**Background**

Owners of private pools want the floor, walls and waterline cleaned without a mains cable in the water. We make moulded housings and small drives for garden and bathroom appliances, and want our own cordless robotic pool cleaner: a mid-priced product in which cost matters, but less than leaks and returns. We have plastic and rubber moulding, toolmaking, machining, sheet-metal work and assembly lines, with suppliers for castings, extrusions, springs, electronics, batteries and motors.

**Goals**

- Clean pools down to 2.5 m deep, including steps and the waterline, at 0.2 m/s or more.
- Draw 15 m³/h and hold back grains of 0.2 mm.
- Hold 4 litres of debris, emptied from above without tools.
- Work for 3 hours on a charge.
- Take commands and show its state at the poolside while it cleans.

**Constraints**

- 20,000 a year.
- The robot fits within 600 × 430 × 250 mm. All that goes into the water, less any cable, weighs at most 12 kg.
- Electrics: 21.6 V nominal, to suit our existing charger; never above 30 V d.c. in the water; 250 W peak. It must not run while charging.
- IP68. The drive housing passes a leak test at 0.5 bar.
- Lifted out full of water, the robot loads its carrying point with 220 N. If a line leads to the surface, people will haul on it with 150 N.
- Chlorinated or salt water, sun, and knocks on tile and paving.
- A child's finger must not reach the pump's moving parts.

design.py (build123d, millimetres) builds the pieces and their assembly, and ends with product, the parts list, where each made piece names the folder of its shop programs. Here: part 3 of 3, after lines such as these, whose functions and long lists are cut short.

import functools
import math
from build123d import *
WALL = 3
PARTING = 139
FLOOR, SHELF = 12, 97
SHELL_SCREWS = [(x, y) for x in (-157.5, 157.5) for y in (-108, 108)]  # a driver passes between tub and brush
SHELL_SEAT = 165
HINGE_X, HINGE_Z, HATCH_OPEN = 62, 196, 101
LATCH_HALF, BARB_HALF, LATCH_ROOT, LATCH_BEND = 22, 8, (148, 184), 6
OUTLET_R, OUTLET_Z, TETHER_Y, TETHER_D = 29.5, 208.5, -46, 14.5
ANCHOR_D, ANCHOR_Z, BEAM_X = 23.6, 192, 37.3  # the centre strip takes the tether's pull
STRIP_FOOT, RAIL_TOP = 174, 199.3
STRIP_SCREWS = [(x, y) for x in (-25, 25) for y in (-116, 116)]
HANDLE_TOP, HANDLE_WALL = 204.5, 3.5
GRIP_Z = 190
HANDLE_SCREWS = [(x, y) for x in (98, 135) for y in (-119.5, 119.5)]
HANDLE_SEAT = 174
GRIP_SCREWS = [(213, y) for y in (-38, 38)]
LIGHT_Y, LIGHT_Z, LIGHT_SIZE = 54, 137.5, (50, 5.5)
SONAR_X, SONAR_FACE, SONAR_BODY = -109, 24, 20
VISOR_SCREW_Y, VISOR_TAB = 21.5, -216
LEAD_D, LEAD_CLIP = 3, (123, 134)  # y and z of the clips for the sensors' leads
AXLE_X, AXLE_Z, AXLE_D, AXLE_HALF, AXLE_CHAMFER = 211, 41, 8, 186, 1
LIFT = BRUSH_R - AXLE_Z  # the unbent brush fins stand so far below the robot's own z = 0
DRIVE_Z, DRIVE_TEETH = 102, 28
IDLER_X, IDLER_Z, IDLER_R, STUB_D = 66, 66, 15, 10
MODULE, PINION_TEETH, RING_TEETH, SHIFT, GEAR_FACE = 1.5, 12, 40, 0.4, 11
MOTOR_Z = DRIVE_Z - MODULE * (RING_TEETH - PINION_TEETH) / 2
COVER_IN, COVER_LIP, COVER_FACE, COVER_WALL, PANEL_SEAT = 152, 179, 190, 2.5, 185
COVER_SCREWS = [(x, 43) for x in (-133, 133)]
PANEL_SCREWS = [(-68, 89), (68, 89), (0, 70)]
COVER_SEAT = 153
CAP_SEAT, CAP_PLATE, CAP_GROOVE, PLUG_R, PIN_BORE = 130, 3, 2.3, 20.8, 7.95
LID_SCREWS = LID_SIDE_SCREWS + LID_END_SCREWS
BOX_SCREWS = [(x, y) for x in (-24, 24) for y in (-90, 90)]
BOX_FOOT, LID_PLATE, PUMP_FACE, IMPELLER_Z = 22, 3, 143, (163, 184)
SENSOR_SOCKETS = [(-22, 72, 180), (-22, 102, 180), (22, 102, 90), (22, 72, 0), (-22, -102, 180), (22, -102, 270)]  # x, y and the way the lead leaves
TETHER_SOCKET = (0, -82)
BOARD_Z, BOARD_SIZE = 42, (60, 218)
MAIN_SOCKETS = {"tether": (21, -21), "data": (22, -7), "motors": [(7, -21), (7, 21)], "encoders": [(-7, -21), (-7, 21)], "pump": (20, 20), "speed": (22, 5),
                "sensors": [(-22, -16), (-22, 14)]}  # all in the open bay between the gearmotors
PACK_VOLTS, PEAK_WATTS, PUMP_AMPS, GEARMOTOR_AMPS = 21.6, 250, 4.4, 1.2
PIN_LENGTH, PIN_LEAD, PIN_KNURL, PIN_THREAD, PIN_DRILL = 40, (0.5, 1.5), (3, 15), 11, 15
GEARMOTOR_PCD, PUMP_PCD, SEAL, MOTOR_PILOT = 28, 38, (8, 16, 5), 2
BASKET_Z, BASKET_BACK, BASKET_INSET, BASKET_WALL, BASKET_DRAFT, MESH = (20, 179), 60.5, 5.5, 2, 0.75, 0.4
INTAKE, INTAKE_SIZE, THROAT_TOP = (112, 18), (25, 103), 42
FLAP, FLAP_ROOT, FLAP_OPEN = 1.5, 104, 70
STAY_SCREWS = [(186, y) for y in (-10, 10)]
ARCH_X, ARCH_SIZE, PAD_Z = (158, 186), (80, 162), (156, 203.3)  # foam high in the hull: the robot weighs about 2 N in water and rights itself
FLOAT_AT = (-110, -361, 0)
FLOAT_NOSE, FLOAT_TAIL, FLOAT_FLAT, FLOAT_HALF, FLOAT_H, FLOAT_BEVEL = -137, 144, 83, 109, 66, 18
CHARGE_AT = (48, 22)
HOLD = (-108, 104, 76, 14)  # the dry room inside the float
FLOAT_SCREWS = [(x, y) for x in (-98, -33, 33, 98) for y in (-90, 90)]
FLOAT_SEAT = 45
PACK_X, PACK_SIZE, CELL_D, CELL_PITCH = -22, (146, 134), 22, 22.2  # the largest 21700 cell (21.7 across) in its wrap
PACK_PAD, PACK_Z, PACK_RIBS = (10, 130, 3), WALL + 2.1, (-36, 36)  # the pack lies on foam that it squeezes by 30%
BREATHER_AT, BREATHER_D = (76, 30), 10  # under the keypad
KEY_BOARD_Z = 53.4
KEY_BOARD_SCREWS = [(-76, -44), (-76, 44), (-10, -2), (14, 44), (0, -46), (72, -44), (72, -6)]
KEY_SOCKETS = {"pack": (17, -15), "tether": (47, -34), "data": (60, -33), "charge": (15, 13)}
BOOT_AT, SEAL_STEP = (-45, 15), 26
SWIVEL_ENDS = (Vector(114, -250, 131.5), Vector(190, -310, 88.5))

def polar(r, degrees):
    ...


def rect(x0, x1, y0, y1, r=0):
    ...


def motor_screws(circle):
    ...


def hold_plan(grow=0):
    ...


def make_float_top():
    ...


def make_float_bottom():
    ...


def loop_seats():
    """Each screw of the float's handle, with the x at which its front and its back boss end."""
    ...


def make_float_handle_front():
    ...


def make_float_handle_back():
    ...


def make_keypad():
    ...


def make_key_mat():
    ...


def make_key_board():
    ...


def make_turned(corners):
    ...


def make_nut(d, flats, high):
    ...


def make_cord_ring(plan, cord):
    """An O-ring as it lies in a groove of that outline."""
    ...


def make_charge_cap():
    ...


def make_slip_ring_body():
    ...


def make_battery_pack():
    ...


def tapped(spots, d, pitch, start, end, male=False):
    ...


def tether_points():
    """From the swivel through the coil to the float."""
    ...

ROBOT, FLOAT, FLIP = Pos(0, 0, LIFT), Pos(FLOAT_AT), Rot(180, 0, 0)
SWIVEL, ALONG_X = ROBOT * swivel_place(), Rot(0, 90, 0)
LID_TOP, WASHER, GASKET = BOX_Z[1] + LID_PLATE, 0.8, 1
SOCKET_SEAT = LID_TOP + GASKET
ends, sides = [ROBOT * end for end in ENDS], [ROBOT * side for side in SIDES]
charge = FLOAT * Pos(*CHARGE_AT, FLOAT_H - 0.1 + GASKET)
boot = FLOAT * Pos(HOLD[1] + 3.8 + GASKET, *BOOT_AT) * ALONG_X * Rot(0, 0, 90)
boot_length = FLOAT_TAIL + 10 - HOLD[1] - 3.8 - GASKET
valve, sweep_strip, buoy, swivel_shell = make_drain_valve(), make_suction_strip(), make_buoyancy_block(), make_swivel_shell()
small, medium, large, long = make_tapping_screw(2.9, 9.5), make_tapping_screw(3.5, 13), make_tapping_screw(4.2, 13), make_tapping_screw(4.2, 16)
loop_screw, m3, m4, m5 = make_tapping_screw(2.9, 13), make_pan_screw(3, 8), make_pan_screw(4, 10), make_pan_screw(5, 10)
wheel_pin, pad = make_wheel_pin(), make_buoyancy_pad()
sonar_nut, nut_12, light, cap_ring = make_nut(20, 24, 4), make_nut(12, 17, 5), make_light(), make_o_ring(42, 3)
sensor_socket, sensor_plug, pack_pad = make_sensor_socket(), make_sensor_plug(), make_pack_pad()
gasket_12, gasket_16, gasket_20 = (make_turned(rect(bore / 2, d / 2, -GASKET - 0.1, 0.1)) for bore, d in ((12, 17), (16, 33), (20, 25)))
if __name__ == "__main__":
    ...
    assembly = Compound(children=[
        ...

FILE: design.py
        *[end * Pos(0, 60, PAD_Z[1]) * Rot(-1.2, 0, 0) * Pos(0, -60, -PAD_Z[1]) * pad for end in ends],  # Buoyancy pad
        *[end * Pos(*at, SHELF - 3.1) * FLIP * medium for end in ends for at in STAY_SCREWS],  # Stay screw
        *[ROBOT * Pos(*at, BOX_FOOT - 3) * FLIP * large for at in BOX_SCREWS],  # Box screw
        *[ROBOT * Pos(*at, SHELL_SEAT - 3) * FLIP * long for at in SHELL_SCREWS],  # Shell screw
        *[ROBOT * Pos(*at, STRIP_FOOT) * FLIP * medium for at in STRIP_SCREWS],  # Strip screw
        *[ROBOT * Pos(*at, HANDLE_SEAT - 3) * FLIP * medium for at in HANDLE_SCREWS],  # Handle screw
        *[ROBOT * Pos(*at, GRIP_Z + 3) * FLIP * small for at in GRIP_SCREWS],  # Grip screw
        *[ROBOT * Pos(VISOR_TAB + 2.52, y * VISOR_SCREW_Y, LIGHT_Z) * ALONG_X * medium for y in (-1, 1)],  # Visor screw
        *[side * Pos(*at, COVER_SEAT + 3) * medium for side in sides for at in COVER_SCREWS],  # Cover screw
        *[side * Pos(*at, PANEL_SEAT + 1.8) * small for side in sides for at in PANEL_SCREWS],  # Panel screw
        *[SWIVEL * turn * swivel_shell for turn in (Pos(), FLIP)],  # Swivel shell
        SWIVEL * ALONG_X * make_slip_ring_body(),  # Slip ring body-1
        SWIVEL * ALONG_X * make_turned([(0, -56), (9, -56), (10, -54), (10, -35), (8, -35), (8, -30.2), (0, -30.2)]),  # Slip ring rotor-1
        FLOAT * make_float_bottom(),  # Float bottom-1
        FLOAT * make_float_top(),  # Float top-1
        FLOAT * Pos(0, 0, SEAL_STEP + 2) * make_cord_ring(hold_plan(1.07), 3),  # Float O-ring-1
        FLOAT * make_float_handle_front(),  # Float handle front-1
        FLOAT * make_float_handle_back(),  # Float handle back-1
        FLOAT * Pos(0, 0, FLOAT_H - 0.6) * make_keypad(),  # Keypad-1
        FLOAT * make_key_mat(),  # Key mat-1
        FLOAT * Pos(0, 0, KEY_BOARD_Z) * make_key_board(),  # Key board-1
        FLOAT * Pos(PACK_X, 0, PACK_Z) * make_battery_pack(),  # Battery pack-1
        *[FLOAT * Pos(PACK_X + x, 0, WALL) * pack_pad for x in PACK_RIBS],  # Pack pad
        FLOAT * Pos(*BREATHER_AT, FLOAT_H - WALL) * make_turned(rect(0, BREATHER_D, -0.4, 0)),  # Breather-1
        charge * make_turned([(0, -16), (8, -16), (8, 0), (12.5, 0), (12.5, 3), (11, 3.5), (11, 6.5), (8, 6.5), (8, 13.8), (5, 13.8), (5, 4), (0, 4)]),  # Charge socket-1
        charge * gasket_16,  # Charge gasket-1
        charge * make_charge_cap(),  # Charge cap-1
        charge * Pos(0, 0, -WALL - 3.9 - GASKET) * make_nut(16, 20, 4),  # Charge nut-1
        boot * make_turned([(0, -11), (6, -11), (6, 0), (9, 0), (9, 38), (8, boot_length), (0, boot_length)]),  # Tether boot-1
        boot * gasket_12,  # Boot gasket-1
        boot * Pos(0, 0, -8.55 - GASKET) * nut_12,  # Boot nut-1
        *[FLOAT * Pos(*at, FLOAT_SEAT - 3) * FLIP * medium for at in FLOAT_SCREWS],  # Float screw
        *[FLOAT * Pos(*at, KEY_BOARD_Z) * FLIP * small for at in KEY_BOARD_SCREWS],  # Key board screw
        *[FLOAT * Pos(x + 2.2, *at) * ALONG_X * loop_screw for at, _, x in loop_seats()[:2]],  # Tongue screw
        *[FLOAT * Pos(x + 2.2, *at) * ALONG_X * small for at, _, x in loop_seats()[2:]],  # Loop screw
    ])

    NAVY, BLACK, GRAPHITE, PALE = "#232848 plastic", "#161618 plastic", "#3a3a3d plastic", "#b4b6be plastic"
    MADE = {
        "Chassis": ("ASA", BLACK), "Shell": ("ASA", NAVY), "Centre strip": ("ASA", "#48484b plastic"), "Outlet grille": ("ASA", BLACK), "Hatch": ("ASA", "#48484b plastic"),
        "Handle": ("PP-GF30", GRAPHITE), "Handle grip": ("PP-GF30", "#26272e plastic"), "Visor": ("PC", "#12152e plastic"), "Side cover": ("ASA", "#222224 plastic"), "Side panel": ("ASA", "#222224 plastic"),
        "Track": ("TPU", "#c6c9d2 rubber"), "End wheel": ("acetal (POM)", "#2e3763 plastic"), "Wheel cap": ("acetal (POM)", "#2e3763 plastic"), "Roller tube": ("ABS", BLACK),
        "Foam ring": ("foam", "#9a9aa2 rubber"), "Brush sleeve": ("rubber EPDM", "black rubber"), "Axle": ("stainless steel 316", "stainless steel"), "Axle stay": ("acetal (POM)", BLACK),
        "Drive wheel": ("acetal (POM)", PALE), "Wheel pin": ("stainless steel 316", "stainless steel"), "Wheel retainer": ("acetal (POM)", "#8c8c94 plastic"), "Hub plug": ("acetal (POM)", NAVY), "Idler": ("acetal (POM)", PALE), "Pinion": ("acetal (POM)", "white plastic"),
        "Motor box": ("PC-ABS", GRAPHITE), "Box lid": ("aluminium A380", "black paint"), "Motor cap": ("aluminium A380", "black paint"), "Impeller": ("PA6-GF30", BLACK), "Main board": ("FR4", "green"),
        "Basket": ("PP", PALE), "Basket lid": ("PP", PALE), "Intake flap": ("silicone", "#d8dadf rubber"), "Drain valve": ("rubber EPDM", "black rubber"), "Suction strip": ("rubber EPDM", "black rubber"),
        "Buoyancy block": ("foam", "white plastic"), "Buoyancy pad": ("foam", "white plastic"), "Swivel shell": ("ASA", "#262d58 plastic"), "Float bottom": ("ASA", "#2c2c2f plastic"), "Float top": ("ASA", GRAPHITE),
        "Float handle front": ("ASA", "#2c2c2f plastic"), "Float handle back": ("ASA", "#2c2c2f plastic"), "Keypad": ("PET", "#4d5270 plastic"), "Key mat": ("TPU", "#d8d8dc rubber"), "Key board": ("FR4", "green"),
    }
    TAPPING = {"2.9x9.5": ("Main board", "Key board", "Grip", "Panel", "Loop"), "2.9x13": ("Tongue",), "3.5x13": ("Cap", "Lid", "Stay", "Strip", "Handle", "Visor", "Cover", "Float"), "4.2x13": ("Box",), "4.2x16": ("Shell",)}
    GEARMOTOR = "two-stage planetary gear motor 36 mm, 24 V, 27:1, 200 rpm, 0.9 N m, 1.2 A, Hall encoder, stainless shaft with two flats"
    PUMP = "brushless DC motor 57 mm with built-in commutation, 24 V, 3000 rpm, 0.25 N m, 80 W, 4.4 A, speed output, stainless shaft"
    SLIP_RING = "sealed slip ring 30 mm with ball bearing, 4 ways, 15 A, IP68"
    AXIS = [(0, 0)]

    def unit(name, material, finish, grams, *threads):
        return {"bought": name, "material": material, "finish": finish, "grams": grams, **({"threads": sum(threads, [])} if threads else {})}

    def each(name, count, first=1):
        return [f"{name}-{k}" for k in range(first, first + count)]

    def at(x, y, z):
        return [x, y, z + LIFT]

    def put(copies, way, travel=40, **words):
        return {"put": [copies] if isinstance(copies, str) else copies, "from": list(way), "travel": travel, **words}

    def group(name, first, *steps):
        return {"group": name, "steps": [{"put": [first] if isinstance(first, str) else first}, *steps]}

    pieces = {name: {"folder": name.lower().replace(" ", "_"), "material": material, "finish": finish} for name, (material, finish) in MADE.items()}
    pieces |= {f"{name} screw": {"bought": f"TAPPING {size}", "material": "stainless steel 316", "finish": "stainless steel"} for size, names in TAPPING.items() for name in names}
    pieces |= {name: {"bought": size, "material": "stainless steel 316", "finish": "stainless steel"} for name, size in (("Retainer screw", "ISO7045 M5x10"), ("Shaft screw", "ISO7045 M4x10"))}  # both go in with threadlocker
    pieces["Wheel pin"]["threads"] = tapped(AXIS, 5, 0.8, 0, -PIN_THREAD)
    pieces |= {
        "Gearmotor": unit(GEARMOTOR, "steel and zinc", "steel", 380, tapped(motor_screws(GEARMOTOR_PCD), 3, 0.5, 0, -7)),
        "Gearmotor shaft": unit(GEARMOTOR, "stainless steel 316", "stainless steel", 15, tapped(AXIS, 4, 0.7, 34.6, 24.6)),
        "Pump motor": unit(PUMP, "aluminium and steel", "black paint", 720, tapped(motor_screws(PUMP_PCD), 4, 0.7, 0, -7)),
        "Pump shaft": unit(PUMP, "stainless steel 316", "stainless steel", 17, tapped(AXIS, 4, 0.7, 38.1, 28.1)),
        "Gearmotor screw": unit("self-sealing pan head screw M3 x 8 with O-ring, A4", "stainless steel 316", "stainless steel", 0.8, tapped(AXIS, 3, 0.5, 0, -8, True)),
        "Pump screw": unit("self-sealing pan head screw M4 x 8 with O-ring, A4", "stainless steel 316", "stainless steel", 1.8, tapped(AXIS, 4, 0.7, 0, -8, True)),
        "Toothed washer": unit("toothed washer DIN 6797 A 4.3, A4", "stainless steel 316", "stainless steel", 0.1),
        "Hinge pin": unit("half-length taper grooved pin ISO 8745 3 x 10, stainless", "stainless steel 316", "stainless steel", 0.6),  # its ridges, 3.25 across, bite in the hatch but are not drawn
        "Tether grommet": unit("split cable grommet for a 21.5 hole in a 2.5 wall, cable 14.5, EPDM", "rubber EPDM", "black rubber", 2),
        "Lip seal": unit("rotary shaft seal 8 x 16 x 5, FKM, stainless spring", "rubber FKM", "black rubber", 1.5),
        "Lid O-ring": unit("O-ring 192 x 3, EPDM", "rubber EPDM", "black rubber", 5),
        "Cap O-ring": unit("O-ring 42 x 3, EPDM", "rubber EPDM", "black rubber", 1.2),
        "Float O-ring": unit("O-ring 215 x 3, EPDM", "rubber EPDM", "black rubber", 6),
        "Sensor gasket": unit("flat sealing washer 12 x 17 x 1.2, EPDM", "rubber EPDM", "black rubber", 0.2),
        "Boot gasket": unit("flat sealing washer 12 x 17 x 1.2, EPDM", "rubber EPDM", "black rubber", 0.2),
        "Socket gasket": unit("flat sealing washer 20 x 25 x 1.2, EPDM", "rubber EPDM", "black rubber", 0.3),
        "Charge gasket": unit("flat sealing washer 16 x 33 x 1.2, silicone", "silicone", "#e8e8ec rubber", 0.9),
        "Roller bush": unit("flanged plain bush 8 x 10 x 10, acetal", "acetal (POM)", "white plastic", 0.6),
        "Sonar": unit("underwater ultrasonic ranging sensor M20, 3.3 V, 20 mA, IP68, with lead", "potted piezo ceramic in ABS", "#a6dc1e plastic", 22, tapped(AXIS, 20, 1.5, 0, -20, True)),
        "Sonar nut": unit("sensor nut M20 x 1.5, 24 across flats, nylon", "PA6", BLACK, 1, tapped(AXIS, 20, 1.5, 0, 4)),
        "Socket nut": unit("locknut M20 x 1.5, nylon", "PA6", BLACK, 2, tapped(AXIS, 20, 1.5, 0, 6)),
        "Sensor nut": unit("locknut M12 x 1.5, nylon", "PA6", BLACK, 0.8, tapped(AXIS, 12, 1.5, 0, 5)),
        "Boot nut": unit("locknut M12 x 1.5, nylon", "PA6", BLACK, 0.8, tapped(AXIS, 12, 1.5, 0, 5)),
        "Charge nut": unit("locknut M16 x 1, nylon", "PA6", BLACK, 0.7, tapped(AXIS, 16, 1, 0, 4)),
        "Sensor socket": unit("keyed panel socket M8, 6 poles, M12 x 1.5 body, IP68, with pigtail", "PA6", BLACK, 4, tapped(AXIS, 12, 1.5, 0, -9, True), tapped(AXIS, 8, 1, 11, 3, True)),

        "Sensor plug": unit("keyed angled plug with M8 collar and O-ring, 6 poles, IP68, moulded on the lead", "PA6", BLACK, 3, tapped(AXIS, 8, 1, 4, 11)),
        "Pinion bush": unit("flanged plain bush 8 x 10 x 10, bearing polymer for use under water", "PPS-GF40", "#4a4a44 plastic", 0.7),
        "Tether anchor": unit("flanged strain relief 23.6 x 27.4, moulded on the tether", "PVC", "#6e6e74 plastic", 8),
        "Breather": unit("self-adhesive pressure vent 20 mm, ePTFE membrane on a polyester carrier, IP68, bursts at 0.3 bar", "PET", "white plastic", 0.1),
        "Pack pad": unit("self-adhesive EPDM foam tape 10 x 3, 130 long", "foam", "black rubber", 0.5),
        "Light strip": unit("potted LED light bar 50 mm, white, 24 V, 0.5 W, IP68, with lead", "PC", "white plastic", 5),
        "Tether socket": unit("keyed panel socket M20, 4 poles, 15 A, IP68", "PA6", BLACK, 12, tapped(AXIS, 20, 1.5, 0, -13, True), tapped(AXIS, 16, 1, 14, 3, True)),
        "Tether plug": unit("keyed angled plug with M16 collar and O-ring, 4 poles, 15 A, IP68, moulded on the tether", "PA6", BLACK, 24, tapped(AXIS, 16, 1, 4, 14)),
        "Tether boot": unit("cable bulkhead M12 with strain relief, IP68, moulded on the tether", "PVC", "#6e6e74 plastic", 14, tapped(AXIS, 12, 1.5, 0, -11, True)),
        "Filter mesh": unit("polypropylene filter mesh 180 um, welded sleeve", "PP fabric", "#e4e4e0 plastic", 7),
        "Slip ring body": unit(SLIP_RING, "PA6 and brass", NAVY, 85),
        "Slip ring rotor": unit(SLIP_RING, "PA6 and brass", "#262d58 plastic", 20),
        "Battery pack": unit("lithium-ion battery pack 6S2P 21700, 21.6 V, 10 Ah, 20 A, with protection board, balancer and thermistor", "lithium-ion cells", "#2f6fb5 plastic", 950),
        "Charge socket": unit("charging socket M16, 2 poles, 30 V, 5 A, IP68", "PA6", BLACK, 9, tapped(AXIS, 16, 1, 0, -16, True), tapped(AXIS, 16, 1, 13.8, 6.5, True)),
        "Charge cap": unit("sealing cap M16 with gasket and lanyard", "PA6", BLACK, 4, tapped(AXIS, 16, 1, 6.5, 14)),
    }

    ROLLERS = ["left front roller", "left rear roller", "right rear roller", "right front roller"]
    IDLERS = ["left front idler", "left rear idler", "right rear idler", "right front idler"]
    HANDS, FORE_AFT = ((1, "left", -1), (2, "right", 1)), ((1, "front", -1), (2, "rear", 1))
    UP, DOWN, AFT, FORE = (0, 0, 1), (0, 0, -1), (1, 0, 0), (-1, 0, 0)
    swivel_axis, swivel_up = [list(Plane(SWIVEL).x_dir), list(Plane(SWIVEL).z_dir)]
    bodies = {"hull": ["Chassis-1"], "pump": ["Pump shaft-1", "Impeller-1", "Toothed washer-3", "Shaft screw-3"]}
    joints = [{"name": "pump", "type": "hinge", "on": "hull", "moves": "pump", "at": at(0, 0, PUMP_FACE), "axis": [0, 0, 1]}]  # counter-clockwise from above it throws the water up, and draws its screw tight
    joins = [["Outlet grille-1", "Centre strip-1", "snap"], ["Tether grommet-1", "Centre strip-1", "snap"], ["Keypad-1", "Float top-1", "glue"], ["Swivel shell-1", "Swivel shell-2", "snap"]]
    joins.append(["Key mat-1", "Float top-1", "glue"])  # polyurethane adhesive over its whole face seals the keys and lamps
    joins += [["Tether anchor-1", "Centre strip-1", "press"], ["Breather-1", "Float top-1", "glue"], *[[pad, "Float bottom-1", "glue"] for pad in each("Pack pad", 2)]]
    joins += [[f"Lip seal-{k}", ("Motor cap-1", "Motor cap-2", "Box lid-1")[(k - 1) // 2], "press"] for k in range(1, 7)]
    couples, limbs, stops, order = [], [], [], []
    drives_list = [{"joint": "pump", "by": ["Pump motor-1", "Pump shaft-1"], "rated": 0.25, "peak": 0.5, "speed": 18000}]

    def hinge(name, copies, x, y, z, **words):
        bodies[name] = copies
        joints.append({"name": name, "type": "hinge", "on": "hull", "moves": name, "at": at(x, y, z), "axis": [0, -1, 0], **words})

    for n, hand, y in HANDS:
        hinge(f"{hand} drive", [f"Drive wheel-{n}"], 0, 165 * y, DRIVE_Z)
        hinge(f"{hand} pinion", [f"{name}-{n}" for name in ("Gearmotor shaft", "Pinion", "Toothed washer", "Shaft screw")], 0, CAP_SEAT * y, MOTOR_Z)
        drives_list.append({"joint": f"{hand} drive", "by": [f"Gearmotor-{n}", f"Gearmotor shaft-{n}"], "rated": 2.7, "peak": 6, "speed": 290})
        couples.append({"follows": f"{hand} pinion", "drive": f"{hand} drive", "ratio": RING_TEETH / PINION_TEETH, "between": [f"Pinion-{n}", f"Drive wheel-{n}"]})
        joins += [[f"Wheel pin-{n}", f"Motor cap-{n}", "press"], [f"Pinion bush-{n}", f"Motor cap-{n}", "press"], [f"Hub plug-{n}", f"Wheel retainer-{n}", "snap"], [f"Light strip-{n}", "Visor-1", "glue"]]
        for k, x in ((2 * n - 1, y), (2 * n, -y)):
            hinge(ROLLERS[k - 1], [f"{name}-{k}" for name in ("End wheel", "Wheel cap", "Roller tube", "Roller bush", "Foam ring", "Brush sleeve")], x * AXLE_X, 165 * y, AXLE_Z)
            hinge(IDLERS[k - 1], [f"Idler-{k}"], x * IDLER_X, 165 * y, IDLER_Z)
            couples.append({"follows": ROLLERS[k - 1], "drive": f"{hand} drive", "between": [f"End wheel-{k}", f"Drive wheel-{n}"], "belt": f"Track-{n}"})
            couples.append({"follows": IDLERS[k - 1], "drive": f"{hand} drive", "between": [f"Idler-{k}", f"Drive wheel-{n}"], "belt": f"Track-{n}", "crossed": True})
            joins += [[f"{name}-{k}", f"Roller tube-{k}", "press"] for name in ("Foam ring", "Brush sleeve")]  # both are stretched on
            joins.append([f"Wheel cap-{k}", f"End wheel-{k}", "snap"])
    for n, end, x in FORE_AFT:
        hinge(f"{end} hatch", [f"Hatch-{n}", *each("Hinge pin", 2, 2 * n - 1)], x * HINGE_X, 0, HINGE_Z, range=[0, HATCH_OPEN], after={f"{end} latch": LATCH_BEND}, holds_by="hand")
        joints[-1]["axis"] = [0, -x, 0]
        limbs.append({"name": f"{end} latch", "of": f"Hatch-{n}", "box": [[146.5, -LATCH_HALF, LATCH_ROOT[1] + 0.5], [160, LATCH_HALF, 206]], "at": at(x * LATCH_ROOT[0], 0, LATCH_ROOT[1]), "axis": [0, -x, 0], "range": [0, LATCH_BEND]})
        limbs.append({"name": f"{end} flap", "of": f"Intake flap-{n}", "box": [[FLAP_ROOT, -40, THROAT_TOP - 0.5], [130, 76, THROAT_TOP + FLAP + 0.5]], "at": at(x * FLAP_ROOT, x * INTAKE[1], THROAT_TOP + FLAP / 2), "axis": [0, -x, 0], "range": [0, FLAP_OPEN]})
        stops.append({"joint": f"{end} hatch", "at": HATCH_OPEN, "between": [f"Hatch-{n}", "Centre strip-1"]})
        bodies[f"{end} basket"] = [f"{name}-{n}" for name in ("Basket", "Filter mesh", "Basket lid", "Intake flap")]
        joints.append({"name": f"{end} basket", "type": "slide", "on": "hull", "moves": f"{end} basket", "at": at(x * INTAKE[0], x * INTAKE[1], BASKET_Z[0]), "axis": [0, 0, 1], "range": [0, 190], "comes_out": True, "holds_by": "hand",
                       "after": {f"{end} latch": LATCH_BEND, f"{end} hatch": HATCH_OPEN}})
        joins += [[pin, f"Hatch-{n}", "press"] for pin in each("Hinge pin", 2, 2 * n - 1)] + [[f"{name}-{n}", "Chassis-1", kind] for name, kind in (("Drain valve", "snap"), ("Suction strip", "snap"), ("Buoyancy block", "glue"))]
        joins += [[f"Basket-{n}", f"Filter mesh-{n}", "weld"], [f"Basket lid-{n}", f"Basket-{n}", "snap"], [f"Intake flap-{n}", f"Basket-{n}", "snap"], [f"Buoyancy pad-{n}", "Centre strip-1", "glue"]]
    bodies["swivel"] = ["Slip ring body-1", *each("Swivel shell", 2)]
    joints.append({"name": "swivel", "type": "hinge", "on": "hull", "moves": "swivel", "at": list(SWIVEL.position), "axis": swivel_axis, "slack": True})

    for n, hand, y in HANDS:
        out, inward = (0, y, 0), (0, -y, 0)
        order.append(group(f"{hand} motor", f"Motor cap-{n}", put(f"Lip seal-{2 * n - 1}", inward), put(f"Lip seal-{2 * n}", inward), put(f"Pinion bush-{n}", out), put(f"Wheel pin-{n}", out), put(f"Cap O-ring-{n}", inward),
                           put([f"Gearmotor-{n}", f"Gearmotor shaft-{n}"], inward, 60), put(each("Gearmotor screw", 4, 4 * n - 3), out)))
        for k in (2 * n - 1, 2 * n):
            order.append(group(ROLLERS[k - 1], f"Roller tube-{k}", put(f"Roller bush-{k}", inward), put(f"Foam ring-{k}", inward, 160), put(f"Brush sleeve-{k}", inward, 130), put(f"End wheel-{k}", out)))
    for n, end, x in FORE_AFT:
        order.append(group(f"{end} basket", f"Basket-{n}", put(f"Filter mesh-{n}", UP, 160), put(f"Intake flap-{n}", UP, 150), put(f"Basket lid-{n}", UP)))
    order += [
        group("lid", "Box lid-1", put("Lip seal-5", DOWN, 50), put("Lip seal-6", DOWN, 50), put(["Pump motor-1", "Pump shaft-1"], DOWN, 80), put(each("Pump screw", 4), UP),
              put(["Socket gasket-1", *each("Sensor gasket", 6)], UP), put(["Tether socket-1", *each("Sensor socket", 6)], UP), put(["Socket nut-1", *each("Sensor nut", 6)], DOWN)),
        group("motor unit", "Motor box-1", put("Main board-1", UP, 100), put(each("Main board screw", 6), UP, 100),
              *[step for n, hand, y in HANDS for step in (put(f"@{hand} motor", (0, y, 0), 120), put(each("Cap screw", 4, 4 * n - 3), (0, y, 0)), *[put(f"{name}-{n}", (0, y, 0)) for name in ("Pinion", "Toothed washer", "Shaft screw")])],
              # All leads are plugged in the open bay of the board while the lid lies beside the box
              put("Lid O-ring-1", UP), put("@lid", UP, 80), put(each("Lid screw", len(LID_SCREWS)), UP), put("Impeller-1", UP), put("Toothed washer-3", UP), put("Shaft screw-3", UP)),
        group("visor", "Visor-1", put(each("Light strip", 2), AFT), put("Sonar-1", FORE), put("Sonar nut-1", AFT)),
        *[group(f"sonar {k}", f"Sonar-{k}", put(f"Sonar nut-{k}", way)) for k, way in ((2, (0, 1, 0)), (3, (0, -1, 0)), (4, FORE))],
        group("handle", "Handle-1", put("Handle grip-1", DOWN), put(each("Grip screw", 2), DOWN)),
        group("top", "Shell-1", put("Centre strip-1", DOWN, 80), put(each("Strip screw", 4), DOWN, 60), put("Tether anchor-1", DOWN, 70), put(each("Buoyancy pad", 2), DOWN, 70), put("Outlet grille-1", UP), put("@handle", UP, 60), put(each("Handle screw", 4), DOWN, 60), put(each("Hatch", 2), UP),
              put(["Hinge pin-1", "Hinge pin-4"], (0, -1, 0), 15), put(["Hinge pin-2", "Hinge pin-3"], (0, 1, 0), 15)),
        group("swivel", "Swivel shell-2", put(["Slip ring body-1", "Slip ring rotor-1"], swivel_up), put("Swivel shell-1", swivel_up)),
        group("float top", "Float top-1", put("Keypad-1", UP), put("Charge gasket-1", UP), put("Charge socket-1", UP), put("Charge nut-1", DOWN, 50), put("Charge cap-1", UP), put("Breather-1", DOWN, 50), put("Key mat-1", DOWN, 50),
              put("Key board-1", DOWN, 50), put(each("Key board screw", 7), DOWN, 50), put("Float O-ring-1", DOWN), put("Float handle front-1", UP), put("Float handle back-1", AFT), put([*each("Tongue screw", 2), *each("Loop screw", 2)], AFT)),
        group("float", "Float bottom-1", put("Boot gasket-1", AFT, 70), put("Tether boot-1", AFT, 70), {"put": ["Boot nut-1"], "path": [[-10, 0, 0], [0, 0, 40]]}, put(each("Pack pad", 2), UP), put("Battery pack-1", UP), put("@float top", UP), put(each("Float screw", 8), DOWN, 60)),
        {"put": ["Chassis-1"]}, put([*each("Drain valve", 2), *each("Suction strip", 2)], DOWN), put(each("Axle stay", 2), DOWN, 100), put(each("Stay screw", 4), DOWN, 100),
        put("@visor", UP, 50), put(each("Visor screw", 2), AFT, 20), put(each("Buoyancy block", 2), UP, 70), put("@motor unit", UP, 150), put(each("Box screw", 4), DOWN),
        *[put(f"@sonar {k}", UP) for k in (2, 3, 4)], put(each("Sensor plug", 6), UP),
        put("Tether plug-1", UP),  # its slack loop lets the top stand 70 higher while the collar is tightened; later a hand reaches it through a hatch
        put("@front basket", UP, 190), put("@rear basket", UP, 190),
        put("@top", UP, 90), put(each("Axle", 2), (0, -1, 0), 400), put("Tether grommet-1", UP),
    ]
    for n, hand, y in HANDS:
        out = (0, y, 0)
        order += [put(f"@{ROLLERS[k - 1]}", out, 200) for k in (2 * n - 1, 2 * n)] + [put(f"{name}-{n}", out) for name in ("Drive wheel", "Wheel retainer", "Retainer screw", "Hub plug")]
        order += [put(each("Idler", 2, 2 * n - 1), out), put(f"Track-{n}", out), put(each("Wheel cap", 2, 2 * n - 1), out)]
    for n, hand, y in HANDS:  # both tracks are on by now, and their pulls hold the axles square in the stays
        out = (0, y, 0)
        order += [put(f"Side cover-{n}", out, 50), put(each("Cover screw", 2, 2 * n - 1), out, 50), put(f"Side panel-{n}", out), put(each("Panel screw", 3, 3 * n - 2), out)]
    order += [put(each("Shell screw", 4), DOWN, 170), put("@float", UP, 100), put("@swivel", UP, 100)]

    def lead(d, *points, finish="black rubber"):
        return {"d": d, "finish": finish, "through": [["hull", at(*point)] for point in points]}

    def float_lead(d, *points, finish="red rubber"):
        return {"d": d, "finish": finish, "through": [["hull", list(Vector(FLOAT_AT) + point)] for point in points]}

    def to_plug(number, *points):
        """A sensor's lead, which ends in its plug on the lid."""
        x, y, turn = SENSOR_SOCKETS[number]
        return lead(LEAD_D, *points, *[(x + polar(r, turn)[0], y + polar(r, turn)[1], SOCKET_SEAT + 17.5) for r in (20, 16)])

    def clipped(x, y, row):
        """Through the fork at that corner of the hull, from the end toward the middle."""
        return [(x * (SHELL_SCREWS[-1][0] + by), y * LEAD_CLIP[0], LEAD_CLIP[1] + 0.2 + 3.4 * row) for by in (6, 0, -6)]

    def service_loop(d, x, y, socket, *points, finish="black rubber"):
        """A lead from the lid: it lies in a loop beside a gearmotor, so that the lid can be laid aside, and ends in its socket on the board."""
        way = math.copysign(1, y)
        loop = [(x, y - 14 * way, 88), (x, y - 4 * way, 84), (x, y, 75), (x, y - 4 * way, 66), (x, y - 14 * way, 63), (x, 44 * way, 64)]
        return lead(d, *points, *loop, (socket[0], socket[1] + 12 * way, 66), (socket[0], socket[1] + 3 * way, 62), (*socket, BOARD_Z + 12), finish=finish)

    # Rails: the pack gives 21.6 V (25.2 V full), 20 A at most, through the key board's 15 A fuse and power switch into the tether (2 x 1.5 mm2 and an RS-485 pair).
    # The power key works that switch through an on/off chip, with no firmware between, and so stops every drive; off, the float draws about 30 uA.
    # Each board makes its own 3.3 V, 0.5 A, behind the switch. The charging socket feeds the pack through a fuse and a diode, 2.5 A; a charger in it holds the switch off.
    # Main board: J1 tether, J10 its data pair; J2, J3 gearmotors (one DRV8871 each, 1.2 A, limited to 2.7 A); J5, J6 their encoders; J4 pump (switched by Q1, 4.4 A, 8 A peak); J7 its speed wires;
    # J8, J9 the looms to the six sensor sockets in the lid: sonars (3.3 V and a serial pair) on poles 1 to 4 and lights (switched by Q2) on 5 and 6, so a plug in the wrong socket does no harm.
    # A comparator on the pump's current holds both DRV8871 off above 4.8 A, so that pump and tracks don't peak together.
    # There are no brakes and no fans.
    a, b = SWIVEL_ENDS
    tether = [["hull", at(0, TETHER_Y, ANCHOR_Z + 11.5), [0, 0, 1]], ["hull", at(0, TETHER_Y, OUTLET_Z + 3), [0, 0, 1]], *[["hull", at(*p)] for p in ((11, -66, 239), (22, -97, 241), (38, -131, 221), (60, -169, 185), (84, -205, 156))],
              ["hull", list(SWIVEL.position - Vector(swivel_axis) * 56), swivel_axis]]
    cables = [
        {"d": TETHER_D, "finish": "#6e6e74 rubber", "through": tether},
        {"d": TETHER_D, "finish": "#6e6e74 rubber", "through": tether_points()},
        lead(6, (0, TETHER_Y, ANCHOR_Z - 12), (1, TETHER_Y, 168), (9, -44, 155), (24, -41, 149), (40, -46, 148), (47, -62, 148), (41, -77, 148), (28, TETHER_SOCKET[1], 148), (20, TETHER_SOCKET[1], 148), finish="#6e6e74 rubber"),
        service_loop(4, 23, -108, MAIN_SOCKETS["tether"], (*TETHER_SOCKET, SOCKET_SEAT - 13), (3, -77, 105), (13, -72, 101), (22, -79, 93), finish="red rubber"),
        service_loop(2.5, 29, -108, MAIN_SOCKETS["data"], (*TETHER_SOCKET, SOCKET_SEAT - 13), (4, -73, 108), (16, -66, 104), (28, -76, 94)),
        service_loop(4, 23, 96, MAIN_SOCKETS["pump"], (19, 21.3, 90), (23, 34, 90), (23, 56, 89), finish="red rubber"),
        service_loop(3, 29, 96, MAIN_SOCKETS["speed"], (23, 16.9, 96), (28, 32, 95), (29, 56, 91)),
        *[service_loop(4, -26, 106 * y, socket, (-10, 50 * y, 108), (-20, 58 * y, 102), (-26, 74 * y, 92)) for y, socket in zip((-1, 1), MAIN_SOCKETS["sensors"])],
        *[lead(2, (x, y, SOCKET_SEAT - 9), (0.95 * x, y - math.copysign(4, y), 110), (0.8 * x, y - math.copysign(14, y), 108), (-10, math.copysign(50, y), 108)) for x, y, _ in SENSOR_SOCKETS],
        *[lead(3, (x, math.copysign(37, y), MOTOR_Z - 13), (x, math.copysign(28, y), 64), (x, math.copysign(22, y), 58), (x, y, BOARD_Z + 10), finish=finish)
          for name, finish in (("motors", "red rubber"), ("encoders", "black rubber")) for x, y in MAIN_SOCKETS[name]],
        to_plug(0, (-210, 0, LIGHT_Z), (-201, 4, 137), (-197, 16, 136), (-196, 60, 134), (-191, 92, 134), (-177, 116, 134), *clipped(-1, 1, 0), (-132, 120, 142), (-110, 116, 156), (-80, 114, 156), (-57, 108, 150), (-51, 92, 146), (-50, 78, 144)),
        to_plug(3, (200, 0, PARTING), (193, 4, 138), (191, 16, 137), (191, 60, 135), (190, 92, 134), (177, 116, 134), *clipped(1, 1, 0), (120, 123, 137), (80, 119, 141), (57, 109, 143), (51, 92, 144), (50, 78, 144)),
        *[to_plug(number, (-219, y * LIGHT_Y, LIGHT_Z), (-209, y * 58, 138), (-201, y * 72, 138), (-193, y * 96, 138), (-178, y * 117, 138), *clipped(-1, y, 1),
                  (-134, y * 123, 146), (-110, y * 121, 160), (-80, y * 119, 160), (-58, y * 113, 154), (-49, y * 104, 145)) for number, y in ((1, 1), (4, -1))],
        *[to_plug(number, (SONAR_X, y * 124, PARTING), (SONAR_X + 3, y * 115, 139), (SONAR_X + 14, y * 111, 139), (-70, y * 121, 141), (-40, y * 130, 143), (6, y * 132, 144), (18, y * 129, 144)) for number, y in ((2, 1), (5, -1))],
        float_lead(4, (PACK_X + 60, -15, 30), (28, -15, 33), (*KEY_SOCKETS["pack"], KEY_BOARD_Z - 12)),
        float_lead(4, (HOLD[1] - 6.2, *BOOT_AT), (80, -43, 20), (58, -37, 31), (*KEY_SOCKETS["tether"], KEY_BOARD_Z - 12)),
        float_lead(2.5, (HOLD[1] - 6.2, *BOOT_AT), (82, -40, 24), (66, -34, 37), (*KEY_SOCKETS["data"], KEY_BOARD_Z - 7), finish="black rubber"),
        float_lead(3, (*CHARGE_AT, FLOAT_H - 15), (42, 21, 39), (26, 16, 36), (*KEY_SOCKETS["charge"], KEY_BOARD_Z - 8)),
        float_lead(1.2, (*CHARGE_AT, FLOAT_H + 21), (44, 44, 90), (42, 54, 82), (42, 47, 71), (45, 34, FLOAT_H + 4), finish="#e8e8ec rubber"),
    ]

    product = {
        "name": "Cordless robotic pool cleaner with floating battery",
        "yearly": 20000,
        "pieces": pieces,
        "bodies": bodies,
        "joins": joins,
        "joints": joints,
        "couples": couples,
        "limbs": limbs,
        "stops": stops,
        "drives": drives_list,
        "rolls": {"along": [-1, 0, 0], "wheels": [[name, f"Brush sleeve-{k}"] for k, name in enumerate(ROLLERS, 1)], "driven_by": ROLLERS[0]},
        "cables": cables,
        "order": order,
        "show": [
            {"move": {"front flap": FLAP_OPEN, "rear flap": FLAP_OPEN, "pump": 360}, "seconds": 0.2},
            {"move": {"left drive": 360, "right drive": 360, "pump": 2160, "swivel": 180}, "seconds": 2, "steady": True},
            {"move": {"left drive": 120, "right drive": 120, "pump": 3600, "swivel": 0}, "seconds": 1.4, "steady": True},
            {"move": {"front flap": 0, "rear flap": 0, "front latch": LATCH_BEND}, "seconds": 0.3},
            {"move": {"front hatch": HATCH_OPEN}, "seconds": 1},
            {"move": {"front basket": 150}, "seconds": 1.2},
        ],
        "spec": {
            "grams": 10000, "volts": PACK_VOLTS, "watts": PEAK_WATTS, "ip": 68,
            "loads": [{"on": "Handle-1", "newtons": 220, "way": [0.88, 0, 0.48], "at": at(GRIP_SCREWS[0][0], 0, HANDLE_TOP)},  # lifted out full of water, it hangs nose down
                      {"on": "Tether anchor-1", "newtons": 150, "way": list(UP), "at": at(0, TETHER_Y, ANCHOR_Z)},  # drawn up by its tether
                      {"in": "Motor box-1", "bar": 0.5}],  # the leak test
            "flows": [{"of": "water", "in": at(x * INTAKE[0], x * INTAKE[1], FLOOR + 4), "out": at(x * 20, 0, 192), "open": {f"{end} flap": FLAP_OPEN}} for _, end, x in FORE_AFT],
        },
    }
